Subject: ceiling-mounted C-arm for our next angiography framework

We equip angiography rooms for public hospitals, which buy by open tender. For the next framework we need a ceiling-mounted C-arm that carries an X-ray tube and a flat detector round the patient on six driven axes and leaves the floor free. We expect to take 300 a year.

Ceilings are at 2,900 mm, with steel struts at 600 mm pitch that take M12 screws. Many buildings are old, so allow 5 mm of error between rows of fixings. Our tables hold the patient's heart at 1,065 mm. You carry our approved tube (55 kg), collimator (22 kg) and detector (19 kg, field 300 by 400 mm). The whole stand may weigh 1,100 kg.

Doctors work from the head of the table or square to either side, and want 2.7 m of travel for parking. From each place they need full side views both ways. A 3D scan is one sweep of 240° about the patient at 50°/s; for tilting the C, 25°/s is enough. The distance from focus to detector must cover at least 950 to 1,100 mm, with 700 mm free from the beam to the back of the C. The detector must turn by 90°.

No single failed drive part may let the C or a head run down on a patient, and the heads must stop before they touch anyone. If the power fails, one nurse must be able to push the stand clear with 200 N. Handles must bear 400 N. Everything is wiped with disinfectant and gets dripped on. IEC 60601-1 and 60601-2-43 apply.

The lowest compliant bid wins, so we need a price below €60,000 without tube, collimator and detector. We know you as a welding and machining shop with no furnace for large frames, and with moulding tools only up to about 400 mm across.

The designer's answer:

**What floor and ceiling leave for the C**

The isocentre, where all views cross, sits at the heart, 1,065 mm above the floor and 1,835 mm below the ceiling. I put the swivel axis straight above it, so that the heart stays in view from the head or the side of the table.

The floor limits the C. Its outer radius is 1,020 mm, and its end fittings sweep to 1,038 mm, which leaves 27 mm. The section is 80 mm deep and its liner takes 40 mm more, so the inside is at 900 mm.

My mass budget is 140 kg for the rails, 160 for the carriage, 270 for the arm, 100 for the sleeve that guides the C, 110 for the C, 160 for the heads with their mounts and 50 for cables: 990 kg.

**One pair of rails**

A cross bridge would let the stand move sideways too. It repeats rails and carriage, about 300 kg, and brings the stand to 1,290 kg. The brief asks only for travel one way, so one carriage on two 4.1 m rails gives 3,000 mm.

**A carriage that wants to tip**

About the swivel axis the arm, sleeve and C give roughly 270 × 1.1 + 100 × 1.15 + 110 × 0.6 = 480 kg m, or 4.7 kN m. Spread over 850 kg of moving mass, the centre of gravity lies 0.56 m off the axis, but the roller tracks lie only 0.452 m off it. The carriage would tip. Eight rollers therefore carry it, and four more on eccentric studs bear against upper strips.

With the arm square to the rails, one rail carries 8.3/2 + 4.7/0.904 = 9.4 kN. If a single strut took all of it, its inner M12 would see 7.5 kN; a class 8.8 screw breaks at about 67 kN.

Side rollers guide the carriage. Shim packs of 0 to 6 mm behind their four blocks take up 6 mm of gauge error either way.

**The arm**

The arm is a closed box of S355 plate, 340 mm wide and 550 at the swivel. Sleeve, C and heads hang about 1 m in front of its leg, which gives 3.6 kN m. The leg's shallowest section, 340 × 108 mm in 10 mm plate, has a modulus of 324,000 mm³ and sees 11 MPa. Stiffness matters more here than strength. A cast arm would need a large pattern and heavy machining; laser-cut, rolled plate suits the shop and the price.

Without a furnace the frame keeps its welding stresses and distortion. The seats of the slewing ring and the propeller bearing are therefore cut after welding.

**Turning a C that cannot be balanced**

The C's own centre of mass lies about 607 mm from the isocentre: 110 × 9.81 × 0.607 = 655 N m. A counterweight would have to hang on the open side, where the patient lies. Drives and brakes carry the load instead.

The propeller axis turns the sleeve and its hub at the arm's foot. I estimate 1,100 N m to accelerate and 820 to hold. A 1.2 kW servo with an 80:1 reducer and gears of 21 and 84 teeth gives 1,000 N m continuously and 1,600 at peak. At 3,000 rpm and 320:1 it makes 56°/s. A second spring brake has its own gearbox, shaft and pinion, and holds 7 × 40 × 4 = 1,120 N m.

For the roll, the C slides through the sleeve on 16 rollers, eight of which still hold it at either end. It needs about 1,020 N m, 830 to hold. A toothed rim would be 3.3 m long and greased above the patient. Two steel-cord belts do the work dry, and either can hold the C. The 750 W drive gives 1,200 N m, 2,000 at peak, and 30°/s. A separate brake enters the pulley from the other side and holds 3 × 20 × 21.4 = 1,280 N m.

**The small axes**

Swivel needs about 300 N m and has 350. Travel needs 410 N and has 800. The detector hangs on a column with two profile guides and a 16 × 5 ball screw; it needs 470 N and has 1,400. A slewing ring turns the detector by 90°, with 15 N m against a need of 3.

**When the power fails**

Travel and swivel have friction clutches that open without current. A capacitor keeps them closed for a second while the brakes stop the stand; then it can be pushed. A key behind each handle opens them too. The price of this is that only friction then holds these two level axes.

**Touch and pinch**

Capacitive foils line the covers of tube, collimator and detector, and the flanks of the cone behind the detector, and see a hand at about 100 mm. The cone's flat top has none, but no part of it lies much over 50 mm from the foil. Nor has the collimator's window: its middle lies about 100 mm from the foil, so a hand there is seen only as it touches. With the lift fully in, the metal lift housing stands only 38 mm from the cone's foil and looks to it like a hand, so the control must allow for it by the lift's position. I expect the propeller to stop within 4.5°. At 955 mm from its axis that is 75 mm. Aluminium tongues fill the roller channels at the sleeve's mouths, and sensing edges run along its inner face.

**Cables without slip rings**

Every axis has a limited range, so the high-voltage cables and oil hoses can run unbroken. Three 67 mm conduits carry them: ceiling to carriage, carriage to arm, arm to C. Their loops take up the motion. The leads to the moving column run in an energy chain.

**Making 300 a year**

Rails, C, liner, mast and column are extruded 6063, because dies are cheap. The C is rolled soft and aged, which needs a supplier's oven of over 2 m, then its channels, back and belt grooves are milled about one centre, since rolling alone is too coarse for the rollers. Hard steel strips line the channels. The hub is a sand casting in A356.

The large curved covers are vacuum-formed in 3 mm ABS, most with 3° of draft; carriage and lift are covered in folded aluminium sheet. Small covers with narrow screw wells, the ring round the hub's neck and pipe fittings are injection-moulded; the largest is 350 mm across. Motors, gearboxes, brakes, bearings, rollers, belts and guides are bought.

**Assembly and service**

The carriage runs into the levelled rails, and shims and counter rollers are set there. The arm bolts up from below, followed by the hub bearing, sleeve and propeller drives. The C is fed into the open sleeve, its rollers are set and its belts tensioned, and only then do the sleeve covers go on. They come off sideways. Heads, cables and outer covers come last. The swivel gearmotor slides out through a bridged gap in a carriage rib while the stand hangs.

**Check against the brief**

- Six driven axes: met. Travel: met, 3,000 mm against 2,700.
- Head and both sides of the table: met, ±90° of swivel.
- Side views: met, by the propeller from the head and by ±90° of roll from the side.
- Scan: met from the head, 305° at 55°/s against 240° at 50; from the side the roll gives only 180° at 30°/s, and the buyer must be asked if that will do. Tilting: met, 30°/s against 25.
- Focus to detector: met, 865 to 1,230 mm against 950 to 1,100. Free depth: met, 900 mm against 700. Detector turn: met, 90°.
- Rows of fixings 5 mm off: met for their spacing. Between the two rails the carriage takes up 6 mm. Within one rail, plain 13.5 mm holes would give each M12 only 0.75 mm either way, so the inner row has slots along the rail, 13.5 + 2 × 5 = 23.5 mm long, and the outer row round openings of 23.5 mm, all under 5 mm steel washers. Sideways the inner row has only 0.75 mm, so holes that stagger more from strut to strut are missed and need wider openings in a wider flange there. In the two ties at the rails' ends, plain 6.6 mm holes would give each M6 only 0.3 mm, so each tie has a slot at one end, 6.6 + 2 × 5 = 16.6 mm long.
- Mass: 990 kg by estimate, to be weighed.
- Single failure: met at rest for propeller and roll if a motor, gearbox, brake, shaft or belt fails; the large gear, the roll pulley, its idlers and the belts' clamps and tensioner are shared, so it is missed there. In motion it isn't shown: the propeller's second brake has 1,120 − 820 = 300 N m to spare, about what brings it to full speed in half a second, so the heads could run on some 13°, or 0.2 m. How much stronger it must be has to be worked out. Missed too for the lift, where one pair of gears joins the only brake to a screw that can run back. Before release each of these three axes needs a second hold that bypasses all these parts, and grips at every stop and when axis and motor disagree; the lift, measured only at its motor, also needs a read head at its column. Where these sit, and what each hold must bear, has still to be worked out.
- Stopping before touch: to be tested where foils lie and at the cone's flat top, also with the lift fully in, where the cone's foil must still tell a hand from the lift housing; missed at the middle of the collimator's window, which needs a radiolucent foil like the detector's, and at the lift housing and column, which have none. Before release the last two need sensing that sees a hand as far off as the foils do. It must lie outside them, as their metal would screen it, and on the column it must pass a collar 1.5 mm away; how has still to be worked out.
- Pushing clear: about 150 N estimated, to be tested.
- Handle, 400 N: met for strength. The pull acts 157 mm below two M6 screws 35 mm apart, so the worse one sees 1,800 + 200 N, about 100 MPa in shear; class 8.8 yields near 370. The pull also stands 48 mm off the arm, which adds about 740 N of tension to each screw. The handle may first slip in its clearance holes, so it needs two dowels.
- Drips, disinfectant and both standards: to be tested. The tube cover is closed and sealed to the C.
- Price: not costed, which must be done before a bid. The single track, plate arm, extruded C and formed covers serve it.

Other weak spots: in a side view with the lift out, the detector may sag a little over 1 mm; whether calibration removes that is to be tested. The collar of the C's cable inlet reaches 1,061 mm from the isocentre, so in steep double-angled views it passes 4 mm above the floor and may brush the swivel hose, and its own hose may touch the floor. This could catch a foot, so the control must bar those angles, and move the C only while a switch is held, as its ends still pass 27 mm above the floor at others. They have no sensing, and need it. The swivel hose also twists with the arm, and its life is unknown, so it must be cycled before release. The propeller's stop pads must be renewed after a hit at scan speed.

The model doesn't yet have the changes still needed before release: the second holds, the propeller's stronger second brake, the lift's read head, the rails' wider inner flanges and openings, the handles' dowels, and the sensing on collimator window, lift housing, column and the C's ends.

design.py (build123d, millimetres) builds the pieces and their assembly, and ends with product, the parts list, where each made piece names the folder of its shop programs. Its other words: bodies: what moves as one, the first standing still; joins: how the copies of a body hold; joints: a tree, each at 0 in the pose drawn; stops: copies that meet at the end of a range; couples: gears, screws, belts and cables; cables: drawn only; order: each copy with the way it comes from, and how far; show: about six seconds of the product at work; stands: false if it is held, hung or bolted down; mounted: what a wall, door or bench holds; part_of: the larger machine; yearly: how many are made in a year; spec: the ratings, loads, sizes and flows of such a product; drives: what moves each axis; tools: tool points with their payload; tolerances: datums, sizes and fits that matter, by piece. Part 1 of 6:

FILE: design.py
"""Ceiling-mounted angiography C-arm: rails, carriage, L-arm, sleeve, C, X-ray tube and flat detector, on six driven axes."""

from functools import cache
from math import acos, asin, cos, degrees, hypot, pi, radians, sin, sqrt, tan
from typing import NamedTuple

from build123d import *


# ---------------------------------------------------------------- sizes
# A path or outline is a list of corners (u, v) or (u, v, radius). A pair is a span: from, to.
CEILING, ISOCENTRE = 2900, 1065
SWIVEL = -32
TRAVEL, OVERTRAVEL = 3000, 50  # the limit switches trip 5 past the working travel, and braking takes 38 more
SWIVEL_END = ROLL_END = 90.5  # where the end stops are met, just past the working ranges of 90
WALL, DRAFT, MOULD_DRAFT = 3, 3, 1  # formed and moulded covers
SHEET, SHEET_RADIUS = 2, 3  # folded covers
INSIDE_CORNER, GATE_POCKET, EDGE_BREAK = 1.5, (8, 0.8), 0.4  # a moulding's inside radius; size and depth of the pocket that sinks its gate; the chamfer of cut edges
SEAM, FORM_PLAY, SEAT_PLAY, PRESS = 0.3, 0.1, 0.14, 0.03  # root gap of curved welds; room for a formed wall; play in large milled seats; plugs and bushes, less their barbs
HOSE, BUNDLE_BORE, DUCT_BORE = 67, 60, 50  # corrugated conduit NW 56
WELD_BEVEL, FOIL = 8, (0.05, 0.45)  # 45 degrees, on one plate of each butt seam; an electrode foil lies so far inside its cover
DOWEL_D, DOWEL_LENGTH, SENSOR_D, SENSOR_NUT, WELL_D = 8, 24, 12, (17, 4), 12
BOND, PAD_SIZE = 0.1, (40, 20, 8)  # the epoxy line under a track; the polyurethane pads of the end stops

# Rails: z from the ceiling, y from their middle
RAIL_LENGTH, RAIL_MIDDLE, RAIL_FLANGE = 4100, 1090, 14
RAIL_IN, RAIL_OUT, RAIL_WEB, RAIL_LOW, LIP_TOP, RIB_LOW, RACK_FIN = 410, 588, 482, -98, -84, -23.5, (462, -113)
RAIL_SECTION = [(RAIL_IN, 0, 1), (RAIL_OUT, 0, 1), (RAIL_OUT, -RAIL_FLANGE, 2), (526, -RAIL_FLANGE, 4), (526, -70, 6), (RAIL_WEB, -70, 2), (RAIL_WEB, RACK_FIN[1], 2),
                (*RACK_FIN, 1), (RACK_FIN[0], RAIL_LOW), (437, RAIL_LOW, 2), (437, LIP_TOP, 1), (470, LIP_TOP, 3), (470, RIB_LOW, 3), (437, RIB_LOW, 1),
                (437, -RAIL_FLANGE, 3), (RAIL_IN, -RAIL_FLANGE, 2)]
RAIL_VOID = [(RAIL_WEB, -RAIL_FLANGE, 4), (518, -RAIL_FLANGE, 4), (518, -62, 4), (RAIL_WEB, -62, 4)]
STRUT_PITCH, STRUTS, CEILING_BOLT_X = 600, 7, (424, 560)
FIXING_ERROR, WASHER_THICK, WASHER_LENGTH, WASHER_WIDTHS = 5, 5, 40, (19, 40)  # the openings in rails and ties let each screw stand so far off, the rails' inner row only along the rail; that row's washers are narrow
STRIP_WIDTH, STRIP_THICK, TRACK_X, GUIDE_TRACK_Z = 25, 3, 452, -85
CAP_THICK, TIE_SIDE, TIE_WALL, TIE_Z, WEB_X = 6, 25, 2, -30, 476
TIE_PATH = [(-495, 0), (-400, 0, 80), (200, -130, 80), (400, 0, 80), (495, 0)]
RACK_SIDE, RACK_LENGTH, RACK_SCREW_PITCH, RACK_SCREW_Z, TRAVEL_PINION_D = 20, 3144, 250, -104.5, 44
RACK_HOLE = 7  # ISO 273 coarse, for the scatter of the rack's hole pitch over 3000
BUFFER_D, BUFFER_LENGTH, STOP_X, STOP_SIZE = 25, 25, 455, (30, 50, 40)
ENCODER_X, ENCODER_Y, ENCODER_Z = (-RAIL_IN, -360), (-2030, -1800), (-32, -1)
FLAG_X, FLAG_TOP = (-402, -368), -6  # the tab on the far rib that the encoder's beam meets
OUTLET_AT, OUTLET_D, OUTLET_THICK = (-1750, 1340), 180, 6
CUFF_WALL, CUFF_LENGTH, CUFF_SCREW_X, PIPE_DRAFT = 4, 95, 48, 0.6
CUFF_GATE = (26, 26)
# A hose's bight: its drop from the ceiling, the half width and the height of its foot, and the foot's angle to the line of its fittings
TRAVEL_BIGHT = (940, 620, 450, 0)  # deep enough for both ends of the travel
SWIVEL_BIGHT = (840, 205, 205, -7)  # deep enough for the swivel's far stop, and high enough for the C to pass under it

# Carriage: z from the ceiling, x and y from the swivel axis
CHEEK_X, CHEEK_HALF, FRAME_Z = (420, 432), 430, (-173, -34)  # the cheeks pass 3 below the heads of the ceiling bolts
RIB_Y, DECK_Z, DECK_BORE = (280, 290), (-138, -120), 180
ROLLER_D, ROLLER_WIDTH, ROLLER_STUD, ROLLER_Y = 52, 24, 20, (-330, -255, 255, 330)
COUNTER_Y = (-395, 395)  # these rollers' eccentrics are set against the upper strips from the carriage's open ends, so that it cannot rock
SERVICE_X, BRIDGE_LAP, BRIDGE_LOW, BRIDGE_THICK, BRIDGE_SCREW_Z = (240, 340), 30, -108, 10, (-93, -72, -51)  # the swivel gearmotor slides out through a bridged gap in a rib
STUD_NUT = (30, 10)  # ISO 4035
GUIDE_D, GUIDE_STUD, GUIDE_PLAY, GUIDE_Y = 32, 12, 0.3, 410
BLOCK_WIDTH, BLOCK_Z, BLOCK_STEP, BLOCK_SCREW_Z = 40, (-151, -98), (487, -122), -136
SHIM = 3  # behind each guide block; packs of 0 to 6, in steps of 0.1, fit the carriage to its rails on site
COVER_HALF, COVER_END, COVER_TOP, SKIRT_OUT = 413, 440, -36, 538
COVER_SEAM_Y, COVER_GAP, VENT_X, VENT_Y, VENT_SIZE = 320, 1.2, 380, (345, 390), (8, 16)  # the two covers meet on a diagonal, and have a pair of slots in each corner
SKIRT_HOLE_D, SKIRT_HOLE_Y, SKIRT_SCREW_Z = 9, (-310, 0, 310), -128
SKIRT_PATH = [(COVER_HALF + 1, FRAME_Z[0]), (446, FRAME_Z[0], SHEET_RADIUS), (SKIRT_OUT, -155, SHEET_RADIUS), (SKIRT_OUT, -108)]
BOOM_Y, BOOM_END, BOOM_WIDTH, BOOM_Z, BOOM_WALL, BOOM_CUFFS = 260, -1200, 80, (-172, -122), 4, (-1135, -595)
CARRIAGE_LEAD_D, CHEEK_LEAD, DECK_LEAD, RIB_LEAD = 24, (250, -153), (-330, 200), (60, -80)  # cable holes
CHEEK_LEAD_SLOT = 10  # the cheek's hole is drawn out so far either way, for two servo leads side by side
TRAVEL_AT, LIMIT_Y, LIMIT_Z, LIMIT_GAP = (335, -138.1), (268, 402), -107, 2  # y, z of the pinion; the limit switches see the ends of the rack's plain side
SWIVEL_SCALE_R, PROPELLER_SCALE_R, SCALE_WIDTH, SCALE_THICK = 235, 116, 10, 2  # magnetic scales
SENSOR_DEPTHS = (19, 37, 35.5, 20, 20)  # from the face of each read head and switch to its lock nut
SEAT_DEPTH, SEAT_ROOM = 3, 4  # both seats of the slewing ring are faced after welding
SLEW_D, SLEW_RACE, SLEW_BORE, SLEW_OUTER_Z, SLEW_INNER_Z = 500, 420, 340, (-218, -142), (-200, DECK_Z[0] + SEAT_DEPTH)
SWIVEL_STOP_R, SWIVEL_STOP_SIDE, SWIVEL_STOP_LENGTH, SWIVEL_BUFFER, SWIVEL_BUFFER_Z = 120, 40, 65, (40, 15), 38  # inside the ring's bore
SLEW_OUTER_PCD, SLEW_INNER_PCD, SLEW_BOLTS, KEY_PORT = 460, 380, 24, 26  # both circles are tightened from below, the inner one through ports in the arm's top
SWIVEL_AT, SWIVEL_PULLEY_D, SWIVEL_BELT_Z = (-344, 0), 125.5, (-169, -144)  # 12 of the pulley's 40 teeth mesh and bear 2200 N; the clutch slips at 1760

# L-arm: from the isocentre; s is the distance out along the propeller axis, and paths are (s, z)
ARM_HALF, ARM_PLATE, ARM_TOP_PLATE, ARM_TOP, ARM_UNDER, ARM_FOOT = 170, 10, 18, 1620, 1472, -155
DRUM_R, FLARE_R, FLARE_ANGLE = 275, 180, 38
FRONT_S, BACK_S, BEARING_PLATE, MOTOR_PLATE = 1412, 1520, 20, 15
FRONT_PATH = [(904, ARM_TOP - ARM_TOP_PLATE - 1.7), (985, 1110, 1200), (FRONT_S, 410, 800), (FRONT_S, 182)]
BACK_PATH = [(1046, 1620), (1125, 1195, 1100), (BACK_S, 510, 600), (BACK_S, 270)]
CROWN_PATH = [(1176, 1680), (1268, 1205, 700), (1625, 610, 900), (1745, 20, 450), (1676, -240)]
BACK_HALF, BACK_CROWN, BACK_CORNER, BACK_COVER_TOP = 158, 270, 16, 1595
FOOT_THICK, FOOT_EDGE, HANDLE_EDGE = 12, 10, 6
LUG_SIDE, LUG_THICK, LUG_HEIGHTS = 35, 15, (1420, 800, 200)  # each stands on the back's dressed seam, and reaches past it
DRUM_OPENING, DUCT_Z, DUCT_SIZE = 490, 1545, (130, 70)
HATCH_S, HATCH_SIZE, HATCH_ROOM, HATCH_SCREW_X, HATCH_LEAD = 800, (300, 260), 35, 110, (0, -730)
SWIVEL_CAP_PATH = [(0, -33), (236, -33, 8), (241, 0, 6), (268, 0)]  # inside, below the arm
TRUNK_X, TRUNK_OFF, CLEAT_BORE, CLEAT_STUD, CLEAT_S, CLEAT_Z = (30, 72), 50, 54, 10, 330, (950, 720)  # the cable bundle along the beam and down the back
ELBOW_S, ELBOW_Z, ELBOW_X, DRUM_ELBOW_X = 1570, 380, 148, -260
ELBOW_OUT, ELBOW_NECK, ELBOW_COLLAR, ELBOW_SPOUT, ELBOW_FOOT, ELBOW_NUT, ELBOW_PITCH = 67, 63, 72, 135, 50, (70, 8), 1.5  # the neck has a gland thread M63 x 1.5
ROSETTE_HALF, ROSETTE_Y, ROSETTE_Z, ELBOW_BALL = 50, (-50, 90), (22.5, 26.5), 76  # the ball is little wider than the spout, for an even wall
ELBOW_INSERT, ELBOW_BORE, ELBOW_LEAD_IN = (7, 4), ELBOW_NECK + 0.5, 1  # the chamfer of the lug's bore clears the radius under the collar
HANDLE_S, HANDLE_WIDTH, HANDLE_SCREW_Z = 1462, 26, (190, 225)
HANDLE_OUTLINE = [(0, 245), (34, 245, 16), (62, 120, 260), (58, -10, 11), (34, -10, 11), (38, 115, 150), (24, 172, 10), (0, 172)]
RELEASE_KEY_AT, RELEASE_KEY_HEAD, RELEASE_KEY_DEPTH = (1446, 135), (17, 3), 28  # s and z, behind each handle's grip
CROSS_D, CROSS_RACE, CROSS_BORE, CROSS_S, CROSS_OUTER_PCD, CROSS_INNER_PCD, CROSS_BOLTS = 295, 228, 160, (1381, 1416), 270, 184, 12  # ring RU228
MODULE, GEAR_TEETH, PINION_TEETH, BACKLASH = 3, 84, 21, 0.15
GEAR_S, GEAR_HUB, HUB_BORE, SPIGOT, MOTOR_PLATE_BORE = (1440, 1480), 205, 120, 5, 206
PINION_Z, PINION_HUB = (20, 36, 82), 52  # hub, teeth and end, from the reducer's flange
NEEDLE_SIZE, BRAKE_ANGLE = (25, 32, 12), -45  # bearing HK2512 carries the far end of each pinion's shaft; where the safety brake's pinion meshes
PROPELLER_RANGE, PROPELLER_OVER = (90 - 120, 90 + 185), 2  # at 90 the C is upright; the end stops are met so far past the working range
DOG_RING_D, DOG_RING_THICK = 204, 20  # clamped to the gear's back by the gear's bolts
FINGER_ANGLE, FINGER_WIDTH, FINGER_REACH, FINGER_ROOT, FINGER_RELIEF = 120, 44, 127, 4, 6  # the ring's finger passes over the scale and the pinions' teeth
PROPELLER_STOP_R, PROPELLER_STOP_SCREW_X, PROPELLER_STOP_SCREW_Z = 104, -144, (-70, -14, 14, 70)
NECK_S, NECK_D, NECK_PCD, NECK_SCREW_ANGLE = 1369, (324, 338), 308, 30
NECK_GATE = (NECK_D[0] / 2, 0)

# Hub and sleeve: the C lies in the x-y plane; angles run from the hub toward the tube
HUB_FACE, HUB_RIM, HUB_WALL, HUB_FLANGE, HUB_ARCH = 1363, 1035, 14, 16, (215, 1120)
HUB_ROWS = [(HUB_RIM, 275, 145, 40), (1135, 262, 138, 45), (1295, 128, 130, 100), (HUB_FACE, 125, 125, 100)]  # s, half width, half height, corner
EAR_X, EAR_HALF, EAR_THICK, BAR_X, BAR_THICK = (250, 315), 100, 24, (265, 315), 40
BAR_SCREWS_AT, BAR_DOWELS_AT, BAR_REBATE = [(278, -1023), (302, -1007)], [(278, -1007), (302, -1023)], (13, 4)  # dowels take the shear at the ends; the roll dogs pass the rebate
HUB_COVER_S, HUB_COVER_TRIM, HUB_COVER_BORE = (1016, HUB_FACE + WALL), 1101, 216
HUB_PILLAR_S, HUB_PILLAR_X, HUB_PILLAR = 1200, (-125, -50, 50, 125), 30  # the cover's halves come off sideways
HOSE_GUIDE_AT, HOSE_GUIDE_OUT, HOSE_GUIDE_POST, HOSE_GUIDE_RING = (1250, 30), 110, 20, (76, 104, 60)  # s and z of its foot; bore, outside and length of its ring
HOSE_STOP = (92, 16, 60)  # a ring locked into the hose's grooves rests on the guide, and keeps the bight off the floor
HUB_COVER_PATHS = ([(980, 446), (1030, 438, 25), (1068, 386, 30), (1128, 372, 90), (1300, 164, 40), (1380, 159)],  # half width
                   [(980, 198), (1030, 194, 25), (1074, 174, 40), (1380, 159)],  # half height
                   [(980, 166), (1030, 162, 20), (1075, 90, 30), (1190, 80, 80), (1300, 156, 40), (1380, 151)])  # corner radius
SLEEVE_R, SLEEVE_HALF, SLEEVE_CROWN, SLEEVE_CORNER, SLEEVE_ANGLE = (925, 1105), 219, 1100, 45, 50
NOSE, NOSE_LENGTH, SLEEVE_WINDOW = (80, 78, 52), 74, (184, 152)  # semi-axes along, inward and sideways; the window's end, from the cover's middle, and half its width
SIDE_R, SIDE_Z, STATIONS = (935, 1078), (174, 194), (-46, -42, -17, -13, 13, 17, 42, 46)  # rollers in pairs; two pairs a side hold the C at the ends of its range
SLEEVE_RIBS, SLEEVE_RIB_THICK, SLEEVE_RIB_IN, SLEEVE_RIB_SCREW_R, COVER_SCREW_Z = (-49, -21, 21, 49), 20, 1033, (1044, 1064), (90, 164)
ROLL_ANGLE, ROLL_R, ROLL_PULLEY_D, DRIVE_PLATE_Z, DRIVE_PLATE_R, DRIVE_PLATE_HALF = 6, 1068.5, 94, (-48, -33), (1025, 1120), 100
IDLER_D, IDLER_AT, POST_D, POST_AT = 50, (76.3, -1043.5), 30, (82, -1062)
BRAKE_PLATE_Z = (-DRIVE_PLATE_Z[1], 53)  # lies on the idlers' sleeves, and carries the roll's safety brake
STOP_BAR_ANGLES, STOP_BAR_R, STOP_BAR_WIDTH, STOP_BAR_SCREW_R = (-1, 12.5), (1021.5, 1056.5), 30, (1030, 1048)
DOG_SIZE, DOG_Z, DOG_SCREW_X, DOG_SEAT = (50, 20, 20), 97, 13, 1010  # a pair on each end of the C meets a stop bar
MOTOR_COVER_AT, MOTOR_COVER_D, MOTOR_COVER_LOW, MOTOR_COVER_POSTS = (140, -1108), 290, -315, [(95, -992), (160, -988)]
MOTOR_COVER_SEAM, MOTOR_COVER_STEP, MOTOR_VENT = -255, 2, (9, 35, -246)  # the vent: size, angle and level
GUARD_HALF, GUARD_S, GUARD_TOP, GUARD_POSTS = 175, (930, 1140), 262, [(-110, -975), (110, -975)]
FLANK_R, FLANK_ANGLE = 950, 2  # screws that hold the covers' lower flanks beside the motor's notch
MOTOR_NOTCH_X, MOTOR_NOTCH_S, SADDLE_Z = (-20, 170), (1010, 1125), 130

# The C
C_DEPTH, C_R, C_HALF, C_ANGLES = 900, (940, 1020), 170, (-81, 104)
TRACK_R, CHANNEL_R, CHANNEL_Z, CELL_R, CELL_HALF, TRACK_Z = 980, (953, 1007), 138, (954, 1008), 130, 156
C_STOCK, C_EDGE, CHANNEL_CORNER = 3, 8, 1.5  # rolling holds 2 either way; channels, back, belt grooves and tape rib are then milled about one centre
C_ROLLER_D, AXIAL_ROLLER, C_STUD_LENGTH, STUD_FLATS, ROLLER_SET = 47, (24, 14), 39, 18, 0.35  # one roller of each pair is set to the inner track, one to the outer
BUSH_D, BUSH_PLAY, BUSH_LENGTH, BUSH_THROW, BUSH_HEAD, KEEPER_SIZE = 25, 0.04, 19.5, 1, (32, 4), (102, 38, 2)  # the eccentric bush turns, while a keeper holds the stud and its axial roller in line
NIP_R, NIP_ANGLE, NIP_TONGUE, NIP_SCREW_X = 979.2, 50.9, (112, 40, 30), (26, 46)  # a tongue fills the channel to 3 to 5 at each of the sleeve's four mouths
NIP_PLATE_FROM, NIP_PLATE_WIDTH, NIP_PLATE_THICK = -14, 86, 6  # closes the mouth between the C's side and the cover
EDGE_THICK, EDGE_WIDTH, EDGE_LEAD, EDGE_LEAD_D = 8, 44, (1032, 10.7), 9  # sensing edges close the sleeve's inner face; radius and angle of their leads' holes
RAMP_ANGLE, TRACK_SCREW_ANGLE = 4, 0.6  # each end of a radial track falls back 2.3 to lead the rollers in, and is screwed there
SIDE_TRACK_WIDTH, SIDE_RAMP, SIDE_TRACK_SCREW = 40, (1.5, 4), (965.5, 2)  # the axial rollers' track: its ramps' drop and angle; radius and angle of its end screws
BELT_WIDTH, BELT_THICK, BELT_Z, BELT_GROOVE, TAPE_WIDTH = 25, 4, 16, 58, 5  # two belts, each able to hold the C alone, with a magnetic tape between them
BELT_PITCH, BELT_TOOTH, CLAMPED_TEETH = 10, (5, 3.5, 2.5), 8  # T10: a tooth's root, tip and height
CLAMP_WIDTH, CLAMP_Z, CLAMP_SCREW_X, CLAMP_SCREW_Y, CLAMP_Y = 88, (2, 7), (-30, 0, 30), 36, 50
TENSIONER_WIDTH, TENSIONER_THICK, TENSIONER_SCREW_Y, JACK_Z = 124, 14, 53, -8.5
ANCHOR_SLOT, SWIVEL_SLOT, TURN_SLOT = 5, 3, 1  # each belt is tensioned by slots, so far either way
LINER_HALF, LINER_WALL, LINER_END, LINER_RIB_Z, LINER_RIB, LINER_SCREW_ANGLES = 160, 4, 66, 118, 12, (-70, -30, 15, 58)
INLET_ANGLE, INLET_R, INLET_Z, INLET_BEND, INLET_SKEW, INLET_D, INLET_LEGS = -57, 854, 75, 205, 14, 76, (40, 55)
INLET_SOCKET_Z, INLET_EAR, INLET_EAR_ANGLE, INLET_COLLAR = (35, C_HALF), 12, 4.4, (90, 35)
END_CAP_OUTLINE = [(C_HALF, 0), (C_HALF, 92, 25), (0, 110, 1200), (-C_HALF, 92, 25), (-C_HALF, 0)]  # across the C, and on from its end
END_SPIGOT, END_POCKET, END_CHANNEL_R = 30, ((970, 998), 118), (947, 1010)
HEAD_HALF, HEAD_R, HEAD_Y, TONGUE_ANGLE, LEAD_R, LEAD_D = 128.5, (993, 1008), (-122, 133), 7, 983, 22
GUSSET_THICK, GUSSET_Y, GUSSET_CORNER = 14, (-40, 100), 12  # a gusset each side of the column ties the roof to the shoulder: it tapers over this span
TONGUE_R = (CELL_R[0] + 0.05, CELL_R[1] - 2)  # tongue and spigot have play in the rolled cell, and are bedded in epoxy

# Tube end: z is the distance from the isocentre along the beam
FOCUS, ANODE_R, TUBE_D, TUBE_NECK_D, TUBE_PORT = 810, 80, 226, 160, 715  # the focal track of a 200 anode
TUBE_Y, TUBE_DRUM = (-215, 150), (75, 95)
WELL_ANGLE, WELL_SPAN, WELL_HALF = 84, (-125, 255), 108  # the housing reaches into the C's cell through a well, which is cut past the C's other end
HV_SOCKET, OIL_SOCKET, STATOR_SOCKET, SOCKET_Y = (28, 870), (14, 835), (36, 842), -240  # x and z
CRADLE_X, CRADLE_THICK, CRADLE_TOP, CRADLE_HALF, TUBE_BOLT_Y, TUBE_FOOT = 124.5, 20, 870, 190, 110, 18
TUBE_COVER_PATH = [(-478, 980), (-375, 769, 30), (-200, 690, 250), (205, 690, 70), (268, 980)]
TUBE_COVER_RIM, TUBE_COVER_TOE, TUBE_COVER_EDGE, TUBE_COVER_OPENING = 938, 937.5, 22, 214
SEAL_ANGLE, SEAL_R, SEAL_HALF, SEAL_LENGTH = 64, 897, 161, 24  # the cover's end wall straddles the liner on a seal
SPACER_AT, SPACER_D, SPACER_WALL = (160, 895), 12, 3
COLLIMATOR_SIDE, COLLIMATOR_FACE, COLLIMATOR_PORT, DOSE_METER = 180, 495, 150, (176, 20)
TOWER_SIZE, TOWER_Z, TOWER_EDGE, WINDOW = (245, 260), (455, 690), 16, (170, 170)  # the largest field is 124 x 165 here, either way round
BEZEL_SIZE, WINDOW_LAP = (188, 202, 2), 8

# Detector end: z likewise
LIFT = (-330, 35)  # focus to detector 865 to 1230
HOUSING_Z, HOUSING_CORNER, HOUSING_NOTCH = (600, HEAD_R[1]), 30, (-100, 920)  # the column stays 25 inside it, and the cone stops 26 short of it, clear of a finger
COLLAR_THICK, COLLAR_GAP = 12, 1.5  # closes the housing round the column
COLUMN_SIZE, COLUMN_Z, COLUMN_IN, COLUMN_CHAMFER, COLUMN_PORT, COLUMN_NOTCH = (220, 230), (476, 955), (105, -107, 107), 33, (92, 97), (32, 21)
SEAT_STOCK, SEAT_CUTTER, COLUMN_SEAT_HALF, COLUMN_SEAT_Z = 1, 20, 66, 858  # the seats of rails, runners and nut bracket are milled
MAST_HALF, MAST_Y, MAST_Z, MAST_PORT_X, MAST_PORT_Y, MAST_WALL, MAST_LAND = 75, (-71, -13), (516, HEAD_R[0]), 62, (-62, -22), 12, 3
MAST_LEADS, SIDE_LEAD_D, COLUMN_LEAD, FOIL_LEAD = (978, 924, 650), 16, (-28, 512), (0, 230)  # cable ways
CHAIN_Y, CHAIN_Z, CHAIN_FOOT, CHAIN_EYE, CHAIN_SCREW_X = (-42, 50), (593, 740), (42, 20, 10), (24, 27), 17  # the energy chain's fixed and moving end
GUIDE_RAIL_X, GUIDE_RAIL_Z, GUIDE_RAIL_SIZE, GUIDE_PITCH, GUIDE_END = 42, (516, 992), (23, 22), 60, 28  # size 25
RUNNER_Z, RUNNER_WIDTH, RUNNER_LENGTH, RUNNER_BODY, RUNNER_HOLES = 903, 48, 104, 78, (35, 50)  # one long block a rail: each is rated 570 N m and bears 88
KEY_Z, KEY_THICK, KEY_DOWEL_Z = (866, 930), 16, (876, 920)
SCREW_AT, SCREW_D, JOURNAL_D, GEAR_SEAT_D, SCREW_KEY, LEAD = (-35, 50), 16, 12, 10, 3, 5
LIFT_MODULE, LIFT_TEETH = 1, (90, 30)  # steel gears lie between the brake and the screw
SUPPORT_Z, LOCK_NUT, SCREW_GEAR_Z = (934, 961), (19, 8), (970, 980, 990)  # the lock nut M12 x 1 clamps the bearings against the screw's shoulder
CASE_OUTLINE, CASE_Z, CASE_FLOOR, CASE_POCKET = [(-90, -10, 6), (90, -10, 6), (90, 103, 35), (-90, 103, 35)], (944, HEAD_R[0]), 960, 96
SUPPORT_D, SUPPORT_FLANGE, SUPPORT_PCD, SUPPORT_RACE = 36, 54, 44, 19  # bearing unit FK12
NUT_Z, NUT_D, NUT_BORE, NUT_FLANGE = (860, 894), 28, 30, (50, 10)  # the nut finds its place on the screw before its flange is tightened
NUT_BRACKET_WIDTH, NUT_BRACKET_Y, NUT_NOSE_Y = 52, (-8, COLUMN_IN[2]), 20
LIFT_STOP_X, LIFT_STOP_Y, LIFT_STOP_Z = (-53, -7), (MAST_Y[1], 17), (MAST_Z[0], 541)
FLOOR_Z, FLOOR_OUTLINE = (464, COLUMN_Z[0]), [(-132, -115, 30), (132, -115, 30), (132, 105, 20), (62, 175, 10), (-62, 175, 10), (-132, 105, 20)]
TURN_D, TURN_RACE, TURN_BORE, TURN_AT, TURN_PULLEY_D, TURN_BELT_Z = 150, 110, 70, (68, 68), 25, (445, 455)
TURN_RANGE, TURN_PIN_ANGLE, TURN_PIN_SLOT = 90, 150, 12  # a pin in the turn ring meets the ends of a curved slot in the column's floor
CONE_Z, CONE_POST = (457, 539), (122, 50)
CONE_FOIL_Z = (461, 527)
CONE_PATHS = ([(400, 212), (492, 200, 80), (555, 130)], [(400, 212), (492, 200, 80), (555, 130)], [(400, 205), (492, 190, 55), (555, 40)])
DETECTOR_SIZE, DETECTOR_CORNER, DETECTOR_Z, DETECTOR_BACK = (420, 500), 30, (350, 445), 454
PANEL_SIZE, PANEL_Z, PLATE_Z, GRID_SIZE = (360, 440), (378, 428), (428, 438), (316, 424, 4)
GRID_GRIP, GRID_SLOT, GRID_PLAY = (330, (247.5, 256.3), 12), 6, 0.3  # the grid pulls out of the cap by hand: its grip's width, span and height
GRID_GUIDE_X, GRID_GUIDE_LENGTH, GRID_GUIDE_THICK = (152, 174), 380, 8
LATCH_D, LATCH_PIN, LATCH_STUD, LATCH_Z, LATCH_REACH = 16, 8, 5, (11, 15), 54
BOARD_SIZE, BOARD_HOLES, BOARD_LIFT = (100, 50, 1.6), [(x, y) for x in (-45, 45) for y in (-20, 20)], 8
BOARD_PLUGS = {"bus": (-28, -17), "foil": (24, -17), "switch 1": (-27, 17), "switch 2": (-12, 17), "encoder 2": (6, 17), "encoder": (24, 17), "foil 2": (40, 0)}  # JST XH


class Drive(NamedTuple):
    """A catalogue servo gearmotor or geared brake. Its flange lies on z = 0 and its shaft points to +z"""
    box: float
    box_length: float
    pilot: float
    pcd: float
    shaft: float
    shaft_length: float
    key: float
    motor: float
    motor_length: float
    neck: float = 0  # a right-angle gearbox: the motor's flange lies this far along +x
    flange: float = 0  # the side of a square flange with through holes
    clutch: float = 0  # the length of a friction clutch, which is open without current
    journal: float = 0  # the shaft runs on so far, hardened and ground, for an outboard bearing
    key_from: float = 20


TRAVEL_DRIVE = Drive(64, 95, 40, 52, 14, 40, 5, 60, 150, clutch=30)
SWIVEL_DRIVE = Drive(90, 78, 60, 80, 25, 36, 8, 60, 130, 135, clutch=50, key_from=7)
PROPELLER_DRIVE = Drive(100, 110, 80, 144, 32, 80, 10, 80, 225, 130, flange=124, journal=20)
PROPELLER_BRAKE = PROPELLER_DRIVE._replace(box=84, box_length=70, pilot=70, pcd=96, motor=76, motor_length=45, neck=0, flange=84)
ROLL_DRIVE = Drive(90, 100, 60, 76, 20, 53, 6, 80, 160)
ROLL_BRAKE = ROLL_DRIVE._replace(box=80, box_length=58, pilot=50, pcd=66, shaft_length=47, motor=70, motor_length=37, key_from=24)
LIFT_DRIVE = Drive(60, 0, 50, 70, 8, 37, 2, 60, 130)
TURN_DRIVE = Drive(42, 50, 25, 36, 8, 33, 2, 36, 70)


class Wheel(NamedTuple):
    """A stock pulley or pinion on a keyed shaft: its face along the shaft, and the size and level of its set screw"""
    d: float
    face: tuple
    screw: int
    screw_z: float
    flange: float = 0
    hub: float = 0
    hub_length: float = 0


SET_SCREW_LENGTH = {4: 5, 6: 10}
TRAVEL_WHEEL = Wheel(TRAVEL_PINION_D, (21, 41), 4, 17, hub=30, hub_length=8)
SWIVEL_WHEEL = Wheel(SWIVEL_PULLEY_D, (22, 51), 6, 29, flange=3, hub=48, hub_length=16)
ROLL_WHEEL = Wheel(ROLL_PULLEY_D, (19, 77), 6, 48)
ROLL_BRAKE_SCREW_Z = 68  # the pulley's second set screw bears on the safety brake's shaft
LIFT_WHEEL = Wheel(LIFT_MODULE * LIFT_TEETH[1], (26, 36), 4, 21.5, hub=20, hub_length=9)
TURN_WHEEL = Wheel(TURN_PULLEY_D, (19, 33), 4, 26, flange=2)

# Worked-out sizes
DATUM = ISOCENTRE + MOTOR_COVER_LOW  # z = 0 is the lowest point of the stand as it hangs; the room's floor lies this far below it
STRUT_Y = [(k - STRUTS // 2) * STRUT_PITCH for k in range(STRUTS)]
ARM_IN = ARM_HALF - ARM_PLATE
LEAN = tan(radians(DRAFT))
TUBE_AXIS = FOCUS + ANODE_R
C_MIDDLE, GROOVE_R, CLAMP_HALF = sum(C_ANGLES) / 2, C_R[1] - BELT_THICK, CLAMPED_TEETH * BELT_PITCH / 2
TAPE_R = C_R[1] - SCALE_THICK - BOND
TOOTH_X = [(k + 0.5) * BELT_PITCH - CLAMP_HALF for k in range(CLAMPED_TEETH)]
SIDE_TRACK_Z = (CHANNEL_Z + BOND, CHANNEL_Z + BOND + STRIP_THICK)
LIFT_AT = (SCREW_AT[0] + LIFT_MODULE * sum(LIFT_TEETH) / 2, SCREW_AT[1])
NUT_NOSE_Z = LIFT_STOP_Z[1] + PAD_SIZE[2] - LIFT[0]
CHAIN_OFF = (COLUMN_IN[0] - MAST_HALF) / 2
GRID_Z, PLATE_INSET = PANEL_Z[0] - GRID_SIZE[2] / 2 - GRID_PLAY / 2, WALL + 0.1 + (DETECTOR_Z[1] - PLATE_Z[0]) * LEAN
PLATE_SIZE = (DETECTOR_SIZE[0] - 2 * PLATE_INSET, DETECTOR_SIZE[1] - 2 * PLATE_INSET - 1)
ROLLER_LIFT = BOND + STRIP_THICK + ROLLER_D / 2
ROLLER_Z, COUNTER_Z = LIP_TOP + ROLLER_LIFT, RIB_LOW - ROLLER_LIFT
ROLLER_SPOTS = [*((y, ROLLER_Z) for y in ROLLER_Y), *((y, COUNTER_Z) for y in COUNTER_Y)]
GUIDE_X = RAIL_WEB + BOND + STRIP_THICK + GUIDE_PLAY + GUIDE_D / 2
STOP_Y = TRAVEL / 2 + OVERTRAVEL + COUNTER_Y[-1] + ROLLER_D / 2 + BUFFER_LENGTH + STOP_SIZE[1] / 2
DECK_SEAT, ARM_SEAT = (SLEW_BORE - SEAT_ROOM, SLEW_RACE + SEAT_ROOM), (SLEW_RACE - SEAT_ROOM, SLEW_D + SEAT_ROOM)
CENTRES = MODULE * (GEAR_TEETH + PINION_TEETH) / 2
BRAKE_AT, BLOCK_FOOT = (CENTRES * cos(radians(BRAKE_ANGLE)), CENTRES * sin(radians(BRAKE_ANGLE))), CHEEK_X[1] + SHIM
PINION_SPOTS, KEEPER_DEPTH = [(0, CENTRES), BRAKE_AT], SIDE_Z[1] - SIDE_Z[0] + BUSH_HEAD[1]
PROPELLER_ENDS = [end + over for end, over in zip(PROPELLER_RANGE, (-PROPELLER_OVER, PROPELLER_OVER))]
PROPELLER_STOP_S, DOG_RING_S = (BACK_S - MOTOR_PLATE - PAD_SIZE[1], BACK_S - MOTOR_PLATE), (GEAR_S[1], GEAR_S[1] + DOG_RING_THICK)
PAD_SEAT, TURN_PIN_R = FINGER_WIDTH / 2 + PAD_SIZE[2], (TURN_RACE + TURN_D) / 4
TURN_OVER = degrees((TURN_PIN_SLOT - DOWEL_D) / 2 / TURN_PIN_R)
SLEEVE_MIDDLE = (SLEEVE_ANGLE + degrees(asin((NOSE_LENGTH + 0.5) / SLEEVE_R[0]))) / 2
FLANK_Z = SLEEVE_HALF + SLEEVE_CORNER * (hypot(1, LEAN) - 1) + (SLEEVE_R[1] - FLANK_R - SLEEVE_CROWN + sqrt((SLEEVE_CROWN - SLEEVE_CORNER) ** 2 - (SLEEVE_HALF - SLEEVE_CORNER) ** 2)) * LEAN
FLANK_SPACER = (FLANK_Z - SIDE_Z[1]) * hypot(1, LEAN) - WALL
SIDES = (1, -1)
X, Y, Z = Vector(1, 0, 0), Vector(0, 1, 0), Vector(0, 0, 1)
OUT = Plane.XZ  # its normal runs out along the propeller axis
PROFILE = Plane((0, 0, 0), x_dir=-Y, z_dir=-X)  # (s, z)
SPOUT, ELBOW_END = Plane((0, 0, ELBOW_OUT), x_dir=Z, z_dir=-Y), -ARM_PLATE - ELBOW_NUT[1] - 2
CUT, KEEP = Mode.SUBTRACT, Mode.INTERSECT


# ---------------------------------------------------------------- frames and places
def facing(point, out, x_dir=None):
    return Plane(point, x_dir=x_dir, z_dir=out).location


def both(size):
    return (-size, size)


def polar(radius, angle, z=0):
    """A point in the plane of the C."""
    return Vector(radius * sin(radians(angle)), -radius * cos(radians(angle)), z)


def circle(pcd, count, start=0):
    return [(pcd / 2 * cos(a), pcd / 2 * sin(a)) for a in (radians(start + 360 * k / count) for k in range(count))]


def lug_seat(k, side):
    """Where the back cover's side is screwed, beside straight k of the arm's back."""
    a, b, c, d = (Vector(0, -p[0], p[1]) for p in (*BACK_PATH[k:k + 2], *CROWN_PATH[k:k + 2]))
    along, outward = (b - a).normalized(), (d - c).normalized().cross(X)
    spot = a + along * ((LUG_HEIGHTS[k] - a.Z) / along.Z) + along.cross(X) * (LUG_SIDE / 2 + (WALL + LUG_THICK) * LEAN)
    crease = BACK_CROWN - sqrt((BACK_CROWN - BACK_CORNER) ** 2 - (BACK_HALF - BACK_CORNER) ** 2)
    half = BACK_HALF + BACK_CORNER * (hypot(1, LEAN) - 1) + ((c - spot).dot(outward) - crease) * LEAN
    normal = (X * side + outward * LEAN).normalized()
    return facing(spot + X * side * half, normal, along - normal * along.dot(normal))


def set_screw_seat(drive, wheel):
    """Opposite the key."""
    return facing((-drive.shaft / 2 - SET_SCREW_LENGTH[wheel.screw], 0, wheel.screw_z), -X)


def flank_seat(angle):
    """A place on the sleeve cover's lower flank."""
    return facing(polar(FLANK_R, angle, -FLANK_Z), polar(LEAN, angle, -1), polar(-1, angle, -LEAN))


def back_seat(x, z):
    """A place on the long straight of the arm's back."""
    a, b = (Vector(x, -p[0], p[1]) for p in BACK_PATH[1:3])
    return facing(a + (b - a) * ((z - a.Z) / (b - a).Z), (b - a).cross(X), X)


def crown_seat(z):
    """A place on the sleeve's crowned back, at the hub's angle."""
    slope = asin(z / SLEEVE_CROWN)
    return facing((0, -SLEEVE_R[1] + SLEEVE_CROWN * (1 - cos(slope)), z), (0, -cos(slope), sin(slope)))


def hub_seat(s, across, out):
    """A place on the flat of the hub bell's cone that faces out: Z, -Z or -X."""
    size = 2 if out.Z else 1
    a, b = (out * row[size] - Y * row[0] + across for row in HUB_ROWS[1:3])
    along = (b - a).normalized()
    return facing(a + (b - a) * ((s + a.Y) / (a - b).Y), out - along * out.dot(along), X if out.Z else Z)


def from_ends(angle):
    return C_ANGLES[0] + angle, C_ANGLES[1] - angle


def dog_distance(skew, seat):
    """How far along its seat a dog's middle lies, when its face meets the pads of a stop bar that stands skew degrees further on."""
    return (seat + DOG_SIZE[2]) * tan(radians(skew)) + (STOP_BAR_WIDTH / 2 + PAD_SIZE[2]) / cos(radians(skew)) + DOG_SIZE[1] / 2


TOP = Pos(0, 0, CEILING - DATUM)
RAILS = TOP * Pos(0, RAIL_MIDDLE, 0)
OUTLET = TOP * Pos(*OUTLET_AT, 0)
ARM = Pos(0, 0, ISOCENTRE - DATUM) * Rot(0, 0, SWIVEL)
TUBE, BEAM, ROLL = ARM * Rot(0, 90, 0), ARM * Rot(0, -90, 0), ARM * Rot(0, 0, ROLL_ANGLE)
BOTH = (Rot(0, 0, 0), Rot(0, 0, 180))
TRAVEL_PLACE = TOP * facing((CHEEK_X[0], *TRAVEL_AT), X, Z)
SWIVEL_PLACE = TOP * facing((*SWIVEL_AT, DECK_Z[1]), -Z, -Y)
PROPELLER_PLACE = ARM * facing((0, -BACK_S, CENTRES), Y, Z)
ROLL_PLACE = ROLL * facing((0, -ROLL_R, DRIVE_PLATE_Z[0]), Z, -Y)
PROPELLER_BRAKE_PLACE = ARM * facing((BRAKE_AT[0], -BACK_S, BRAKE_AT[1]), Y, Z)
PROPELLER_DOG = ARM * OUT.location * Rot(0, 0, FINGER_ANGLE)
PINION_PLACES = [PROPELLER_PLACE, PROPELLER_BRAKE_PLACE * Rot(0, 0, -90 - BRAKE_ANGLE)]
ROLL_BRAKE_PLACE, ROLL_BRAKE_SHAFT = (ROLL * facing((0, -ROLL_R, BRAKE_PLATE_Z[1]), -Z, across) for across in (-X, -Y))
LIFT_PLACE = BEAM * Pos(*LIFT_AT, CASE_Z[0])
TURN_PLACE = BEAM * facing((*TURN_AT, FLOOR_Z[1]), -Z, -X - Y)
SUPPORT = BEAM * Pos(*SCREW_AT)
PINION_SCREW_PLACES = [place * facing((0, -PROPELLER_DRIVE.shaft / 2 - SET_SCREW_LENGTH[6], sum(PINION_Z[:2]) / 2), -Y) for place in PINION_PLACES]
SET_SCREW_PLACES = [PINION_SCREW_PLACES[0], SWIVEL_PLACE * set_screw_seat(SWIVEL_DRIVE, SWIVEL_WHEEL), ROLL_PLACE * set_screw_seat(ROLL_DRIVE, ROLL_WHEEL), PINION_SCREW_PLACES[1],
                    ROLL_PLACE * set_screw_seat(ROLL_DRIVE, ROLL_WHEEL._replace(screw_z=ROLL_BRAKE_SCREW_Z))]
SMALL_SET_SCREW_PLACES = [TRAVEL_PLACE * set_screw_seat(TRAVEL_DRIVE, TRAVEL_WHEEL), LIFT_PLACE * set_screw_seat(LIFT_DRIVE, LIFT_WHEEL),
                          SUPPORT * facing((-GEAR_SEAT_D / 2 - SET_SCREW_LENGTH[4], 0, sum(SCREW_GEAR_Z[1:]) / 2), -X), TURN_PLACE * set_screw_seat(TURN_DRIVE, TURN_WHEEL)]
BUSH_PLACES = [TOP * Pos(*DECK_LEAD, DECK_Z[1]), TOP * facing((RIB_LEAD[0], RIB_Y[1], RIB_LEAD[1]), Y), ARM * Pos(*HATCH_LEAD, ARM_TOP)]
CLEAT_PLACES = [ARM * facing((TRUNK_X[0], -CLEAT_S, ARM_TOP - ARM_TOP_PLATE), -Z, X), *(ARM * back_seat(TRUNK_X[1], z) for z in CLEAT_Z)]
BLOCK_PLACES = [TOP * turn * Pos(0, side * GUIDE_Y, 0) for turn in BOTH for side in SIDES]
LOAD_ROLLER_PLACES = [TOP * turn * facing((CHEEK_X[1], *spot), X) for turn in BOTH for spot in ROLLER_SPOTS]
STRIP_PLACES = [RAILS * turn * facing(spot, out, across) * Pos(0, 0, BOND + STRIP_THICK / 2)
                for spot, out, across in (((TRACK_X, 0, LIP_TOP), Z, X), ((TRACK_X, 0, RIB_LOW), -Z, X), ((RAIL_WEB, 0, GUIDE_TRACK_Z), X, Z)) for turn in BOTH]
SWIVEL_STOP_PLACES = [*(TOP * Rot(0, 0, side * SWIVEL_END) * facing((SWIVEL_STOP_R, side * (SWIVEL_STOP_SIDE + SWIVEL_BUFFER[1]), DECK_Z[0]), -Z, Y * -side) for side in SIDES),
                      ARM * Pos(SWIVEL_STOP_R, 0, ARM_TOP)]
SWIVEL_BUFFER_PLACES = [place * facing((SWIVEL_STOP_SIDE / 2, 0, SWIVEL_BUFFER_Z), X) for place in SWIVEL_STOP_PLACES[:2]]
ROLLER_SETS = both(ROLLER_SET) * len(STATIONS)
C_ROLLER_PLACES = [ARM * facing(polar(TRACK_R + off, a, side * SIDE_Z[0]), Z * -side, polar(1, a)) for side in SIDES for a, off in zip(STATIONS, ROLLER_SETS)]
ROLLER_BUSH_PLACES = [place * Rot(0, 0, degrees(acos(off / BUSH_THROW))) * Pos(-BUSH_THROW, 0, SIDE_Z[0] - SIDE_Z[1]) for place, off in zip(C_ROLLER_PLACES, ROLLER_SETS)]
KEEPER_PLACES = [ARM * Rot(0, 0, (a + b) / 2) * facing((0, -TRACK_R, side * (SIDE_Z[0] + KEEPER_DEPTH)), Z * side, X * side) for side in SIDES for a, b in zip(STATIONS[::2], STATIONS[1::2])]
NIP_PLACES = [ARM * facing(polar(NIP_R, hand * NIP_ANGLE, side * SIDE_Z[0]), Z * side, polar(hand, hand * NIP_ANGLE + 90)) for side in SIDES for hand in SIDES]
RELEASE_KEY_PLACES = [ARM * facing((side * ARM_HALF, -RELEASE_KEY_AT[0], RELEASE_KEY_AT[1]), X * side) for side in SIDES]
STOP_PLACES = [RAILS * turn * Pos(STOP_X, 0, ROLLER_Z) * Rot(flip, 0, 0) * Pos(0, STOP_Y, 0) for turn in BOTH for flip in (0, 180)]

SLOT_WASHER_PLACES, WIDE_WASHER_PLACES = ([RAILS * turn * Pos(x, y, -RAIL_FLANGE) for turn in BOTH for y in STRUT_Y] for x in CEILING_BOLT_X)
CAP_PLACES = [RAILS * turn * Pos(0, side * (RAIL_LENGTH + CAP_THICK) / 2, 0) for turn in BOTH for side in SIDES]
TIE_PLACES = [RAILS * turn * Pos(0, -(RAIL_LENGTH + TIE_SIDE) / 2 - CAP_THICK, TIE_Z) for turn in BOTH]
CUFF_PLACES = [OUTLET * Pos(0, 0, -OUTLET_THICK), *(TOP * Pos(x, BOOM_Y, BOOM_Z[0]) for x in BOOM_CUFFS)]
DRUM_ELBOW_Z = ARM_TOP - ARM_TOP_PLATE - ELBOW_FOOT
ELBOW_PLACES = [ARM * facing((ELBOW_X, -ELBOW_S, ELBOW_Z), X, Y), ARM * facing((DRUM_ELBOW_X, 0, DRUM_ELBOW_Z), -X, -Y)]
ELBOW_LUG_PLACES = [ELBOW_PLACES[0], ELBOW_PLACES[1] * Rot(0, 0, 90)]
STOP_BAR_PLACES = [ARM * Rot(0, 0, a) for a in STOP_BAR_ANGLES]
ENCODER_HEADS = [TOP * Pos(SWIVEL_SCALE_R, 0, SLEW_OUTER_Z[1] + SCALE_THICK + 1), ARM * facing((-PROPELLER_SCALE_R, -GEAR_S[1] - SCALE_THICK - 1, 0), -Y),
                 STOP_BAR_PLACES[1] * facing((0, -C_R[1] - 1, 0), -Y)]
SWITCH_PLACES = [TOP * facing((TRACK_X - RACK_SIDE / 2 - LIMIT_GAP, y, LIMIT_Z), -X) for y in LIMIT_Y]
SENSOR_NUT_PLACES = [place * Pos(0, 0, depth) for place, depth in zip(ENCODER_HEADS + SWITCH_PLACES, SENSOR_DEPTHS)]
HANDLE_PLACES = [ARM * Pos(0, -HANDLE_S, 0) * turn * Pos(ARM_HALF, 0, 0) for turn in BOTH]
LUG_SEATS = [lug_seat(k, side) for side in SIDES for k in range(len(LUG_HEIGHTS))]
RIB_PLACES = [ARM * Rot(0, 0, a) for a in SLEEVE_RIBS]
HUB_PILLAR_PLACES = [ARM * hub_seat(HUB_PILLAR_S, X * x, Z * side) for side in SIDES for x in HUB_PILLAR_X]
HOSE_GUIDE = ARM * hub_seat(HOSE_GUIDE_AT[0], Z * HOSE_GUIDE_AT[1], -X)
END_FACE, SEAL_FACE = (Plane((0, 0, 0), x_dir=polar(1, a), z_dir=polar(1, a + 90)) for a in (C_ANGLES[1], SEAL_ANGLE))  # cuts through the C: radius, across, along
INLET, C_END = ARM * Rot(0, 0, INLET_ANGLE), ARM * END_FACE.location
CLAMP_PLACES = [BEAM * facing((0, CLAMP_Y, HEAD_R[1]), Z, Y), C_END * facing((GROOVE_R, 0, ANCHOR_SLOT + CLAMP_HALF), X, Z)]  # x runs toward the belts' ends
DOG_PLACES = [*(BEAM * Pos(x, dog_distance(ROLL_END - STOP_BAR_ANGLES[0] - 90, HEAD_R[1]), HEAD_R[1]) for x in both(DOG_Z)),
              *(C_END * facing((DOG_SEAT, y, dog_distance(ROLL_END + STOP_BAR_ANGLES[1] - C_ANGLES[1], DOG_SEAT)), X, Y) for y in both(DOG_Z))]
PAD_PLACES = [*(bar * facing((side * STOP_BAR_WIDTH / 2, -STOP_BAR_R[0] - PAD_SIZE[1] / 2, z), X * side, Z) for bar, side in zip(STOP_BAR_PLACES, both(1)) for z in both(DOG_Z)),
              BEAM * Pos(sum(LIFT_STOP_X) / 2, sum(LIFT_STOP_Y) / 2, LIFT_STOP_Z[1]),
              *(ARM * OUT.location * Rot(0, 0, FINGER_ANGLE - end) * facing((PROPELLER_STOP_R + PAD_SIZE[0] / 2, side * PAD_SEAT, sum(PROPELLER_STOP_S) / 2), Y * -side, X)
                for end, side in zip(PROPELLER_ENDS, SIDES))]
INLET_BEND_PLACE = Pos(0, -INLET_R, C_HALF) * Rot(0, 0, -INLET_SKEW)
SPACER_X = C_HALF - (TUBE_COVER_RIM - SPACER_AT[1]) * LEAN
SPACER_LENGTH = (SPACER_X - CRADLE_X - CRADLE_THICK / 2) * hypot(1, LEAN) - WALL
SPACER_SEATS = [facing((side * SPACER_X, end * SPACER_AT[0], SPACER_AT[1]), (side, 0, -LEAN), (side * LEAN, 0, 1)) for side in SIDES for end in SIDES]
BOARD_PLACES = [TOP * facing((-345, 144, DECK_Z[0] - BOARD_LIFT), -Z, X), ARM * Pos(0, -HATCH_S - 20, ARM_TOP + BOARD_LIFT), BEAM * Pos(0, 145, FLOOR_Z[1] + BOARD_LIFT)]
RUNNER_PLACES = [BEAM * Pos(x, MAST_Y[0], RUNNER_Z) for x in both(GUIDE_RAIL_X)]
CHAIN_PLACES = [BEAM * facing((x, y, z), out, Y) for x, y, z, out in zip((-MAST_HALF, -COLUMN_IN[0]), CHAIN_Y, CHAIN_Z, (-X, X))]
LATCH = BEAM * facing((0, -PLATE_SIZE[1] / 2, sum(PLATE_Z) / 2), -Y, -Z)
DOWEL_PLACES = [*(TOP * Pos(x, y, SLEW_INNER_Z[1]) for x, y in circle(SLEW_INNER_PCD, 2, 180 / SLEW_BOLTS)),
                *(ARM * Pos(x, y, ARM_TOP - SEAT_DEPTH) for x, y in circle(SLEW_OUTER_PCD, 2, 180 / SLEW_BOLTS)),
                *(ARM * facing((side * sum(BAR_X) / 2, -HUB_RIM, side * 40), Y) for side in SIDES),
                *(ARM * Pos(side * x, y, z) for side in SIDES for z in both(SIDE_Z[0]) for x, y in BAR_DOWELS_AT),
                *(BEAM * facing((0, (DOWEL_LENGTH - COLUMN_SIZE[1]) / 2, z), Y) for z in KEY_DOWEL_Z),
                BEAM * Rot(0, 0, TURN_PIN_ANGLE) * Pos(TURN_PIN_R, 0, FLOOR_Z[0] - 4)]

# ---------------------------------------------------------------- screws
CAP, BUTTON, SUNK = "ISO4762", "ISO7380", "ISO10642"
SCREW_NAMES = {CAP: "Cap screw", BUTTON: "Button screw", SUNK: "Countersunk screw"}
PITCH = {3: 0.5, 4: 0.7, 5: 0.8, 6: 1, 8: 1.25, 10: 1.5, 12: 1.75}
CLEARANCE = {3: 3.4, 4: 4.5, 5: 5.5, 6: 6.6, 8: 9, 10: 11, 12: 13.5}
CAP_HEAD = {3: 5.5, 4: 7, 5: 8.5, 6: 10, 8: 13, 10: 16, 12: 18}
COUNTERBORE = {3: 6.5, 4: 8.5, 5: 10.5, 6: 11, 8: 15, 10: 18, 12: 19.5}
BUTTON_HEAD = {4: 7.6, 5: 9.5, 6: 10.5}
LIMITER = {4: 5.2, 5: 6.3, 6: 7.8}  # steel sleeves that take a screw's preload through a plastic wall
SOCKET = {3: 2.5, 4: 3, 5: 4, 6: 5, 8: 6, 10: 8, 12: 10}


class Screws:
    """Screws of one size, with a nylon locking patch, that make one joint. A seat is the face under a head, with z out of the work;
    grip is what the shank passes before its thread, and plastic is the wall under the head that a limiter bridges."""
    every = []

    def __init__(self, body, kind, d, length, grip, frames, seats, plastic=0):
        self.body, self.kind, self.d, self.length, self.grip, self.plastic = body, kind, d, length, grip, plastic
        self.places = [frame * seat for frame in (frames if isinstance(frames, list) else [frames]) for seat in seats]
        self.piece = f"{SCREW_NAMES[kind]} M{d}x{length}"
        before = sum(len(other.places) for other in Screws.every if other.piece == self.piece)
        self.names = [f"{self.piece}-{before + k + 1}" for k in range(len(self.places))]
        self.limiter = f"Limiter {d}x{plastic}"
        before = sum(len(other.places) for other in Screws.every if other.limiter == self.limiter)
        self.limiters = [f"{self.limiter}-{before + k + 1}" for k in range(len(self.places)) if plastic]
        Screws.every.append(self)

    def seats(self, frame):
        return [frame.inverse() * place for place in self.places]


def on(plane, level, spots, way=1):
    """Seats at spots of a plane, so far along its normal; way -1 turns the heads against the normal."""
    return [facing(plane.from_local_coords((u, v, level)), plane.z_dir * way) for u, v in spots]


def grid(us, vs):
    return [(u, v) for u in us for v in vs]


def flange_screws(body, drive, place, d, length, grip, kind=CAP):
    return Screws(body, kind, d, length, grip, place, on(XY, grip, circle(drive.pcd, 4, 45)))


XY, YZ = Plane.XY, Plane.YZ
BOTH_RAILS, BOTH_SIDES = [RAILS * turn for turn in BOTH], [TOP * turn for turn in BOTH]
CEILING_BOLTS = Screws("rails", CAP, 12, 45, RAIL_FLANGE + WASHER_THICK, BOTH_RAILS, on(XY, -RAIL_FLANGE - WASHER_THICK, grid(CEILING_BOLT_X, STRUT_Y), -1))
RACK_SCREWS = Screws("rails", BUTTON, 6, 30, RAIL_WEB - RACK_FIN[0], RAILS, on(YZ, RAIL_WEB, [(TRAVEL_AT[0] + k * RACK_SCREW_PITCH, RACK_SCREW_Z) for k in range(-6, 7)]))
STOP_SCREWS = Screws("rails", CAP, 8, 40, STOP_SIZE[0], STOP_PLACES, on(YZ, -STOP_SIZE[0] / 2, [(-1, 0), (15, 0)], -1))
CAP_SCREWS = Screws("rails", BUTTON, 5, 16, CAP_THICK, BOTH_RAILS, on(OUT, RAIL_LENGTH / 2 + CAP_THICK, [(side * x, z) for side in SIDES for x, z in ((CEILING_BOLT_X[1], -7), (WEB_X, -88))]))
TIE_SCREWS = Screws("rails", CAP, 6, 20, TIE_WALL + CAP_THICK, TIE_PLACES, on(OUT, TIE_WALL - TIE_SIDE / 2, grid(both(WEB_X), [0])))
ENCODER_SCREWS = Screws("rails", CAP, 4, 60, 50, RAILS, on(YZ, ENCODER_X[1], grid((ENCODER_Y[0] + 25, ENCODER_Y[1] - 25), [-7])))
OUTLET_BOLTS = Screws("rails", CAP, 6, 30, OUTLET_THICK, OUTLET, on(XY, -OUTLET_THICK, circle(OUTLET_D - 30, 4, 45), -1))
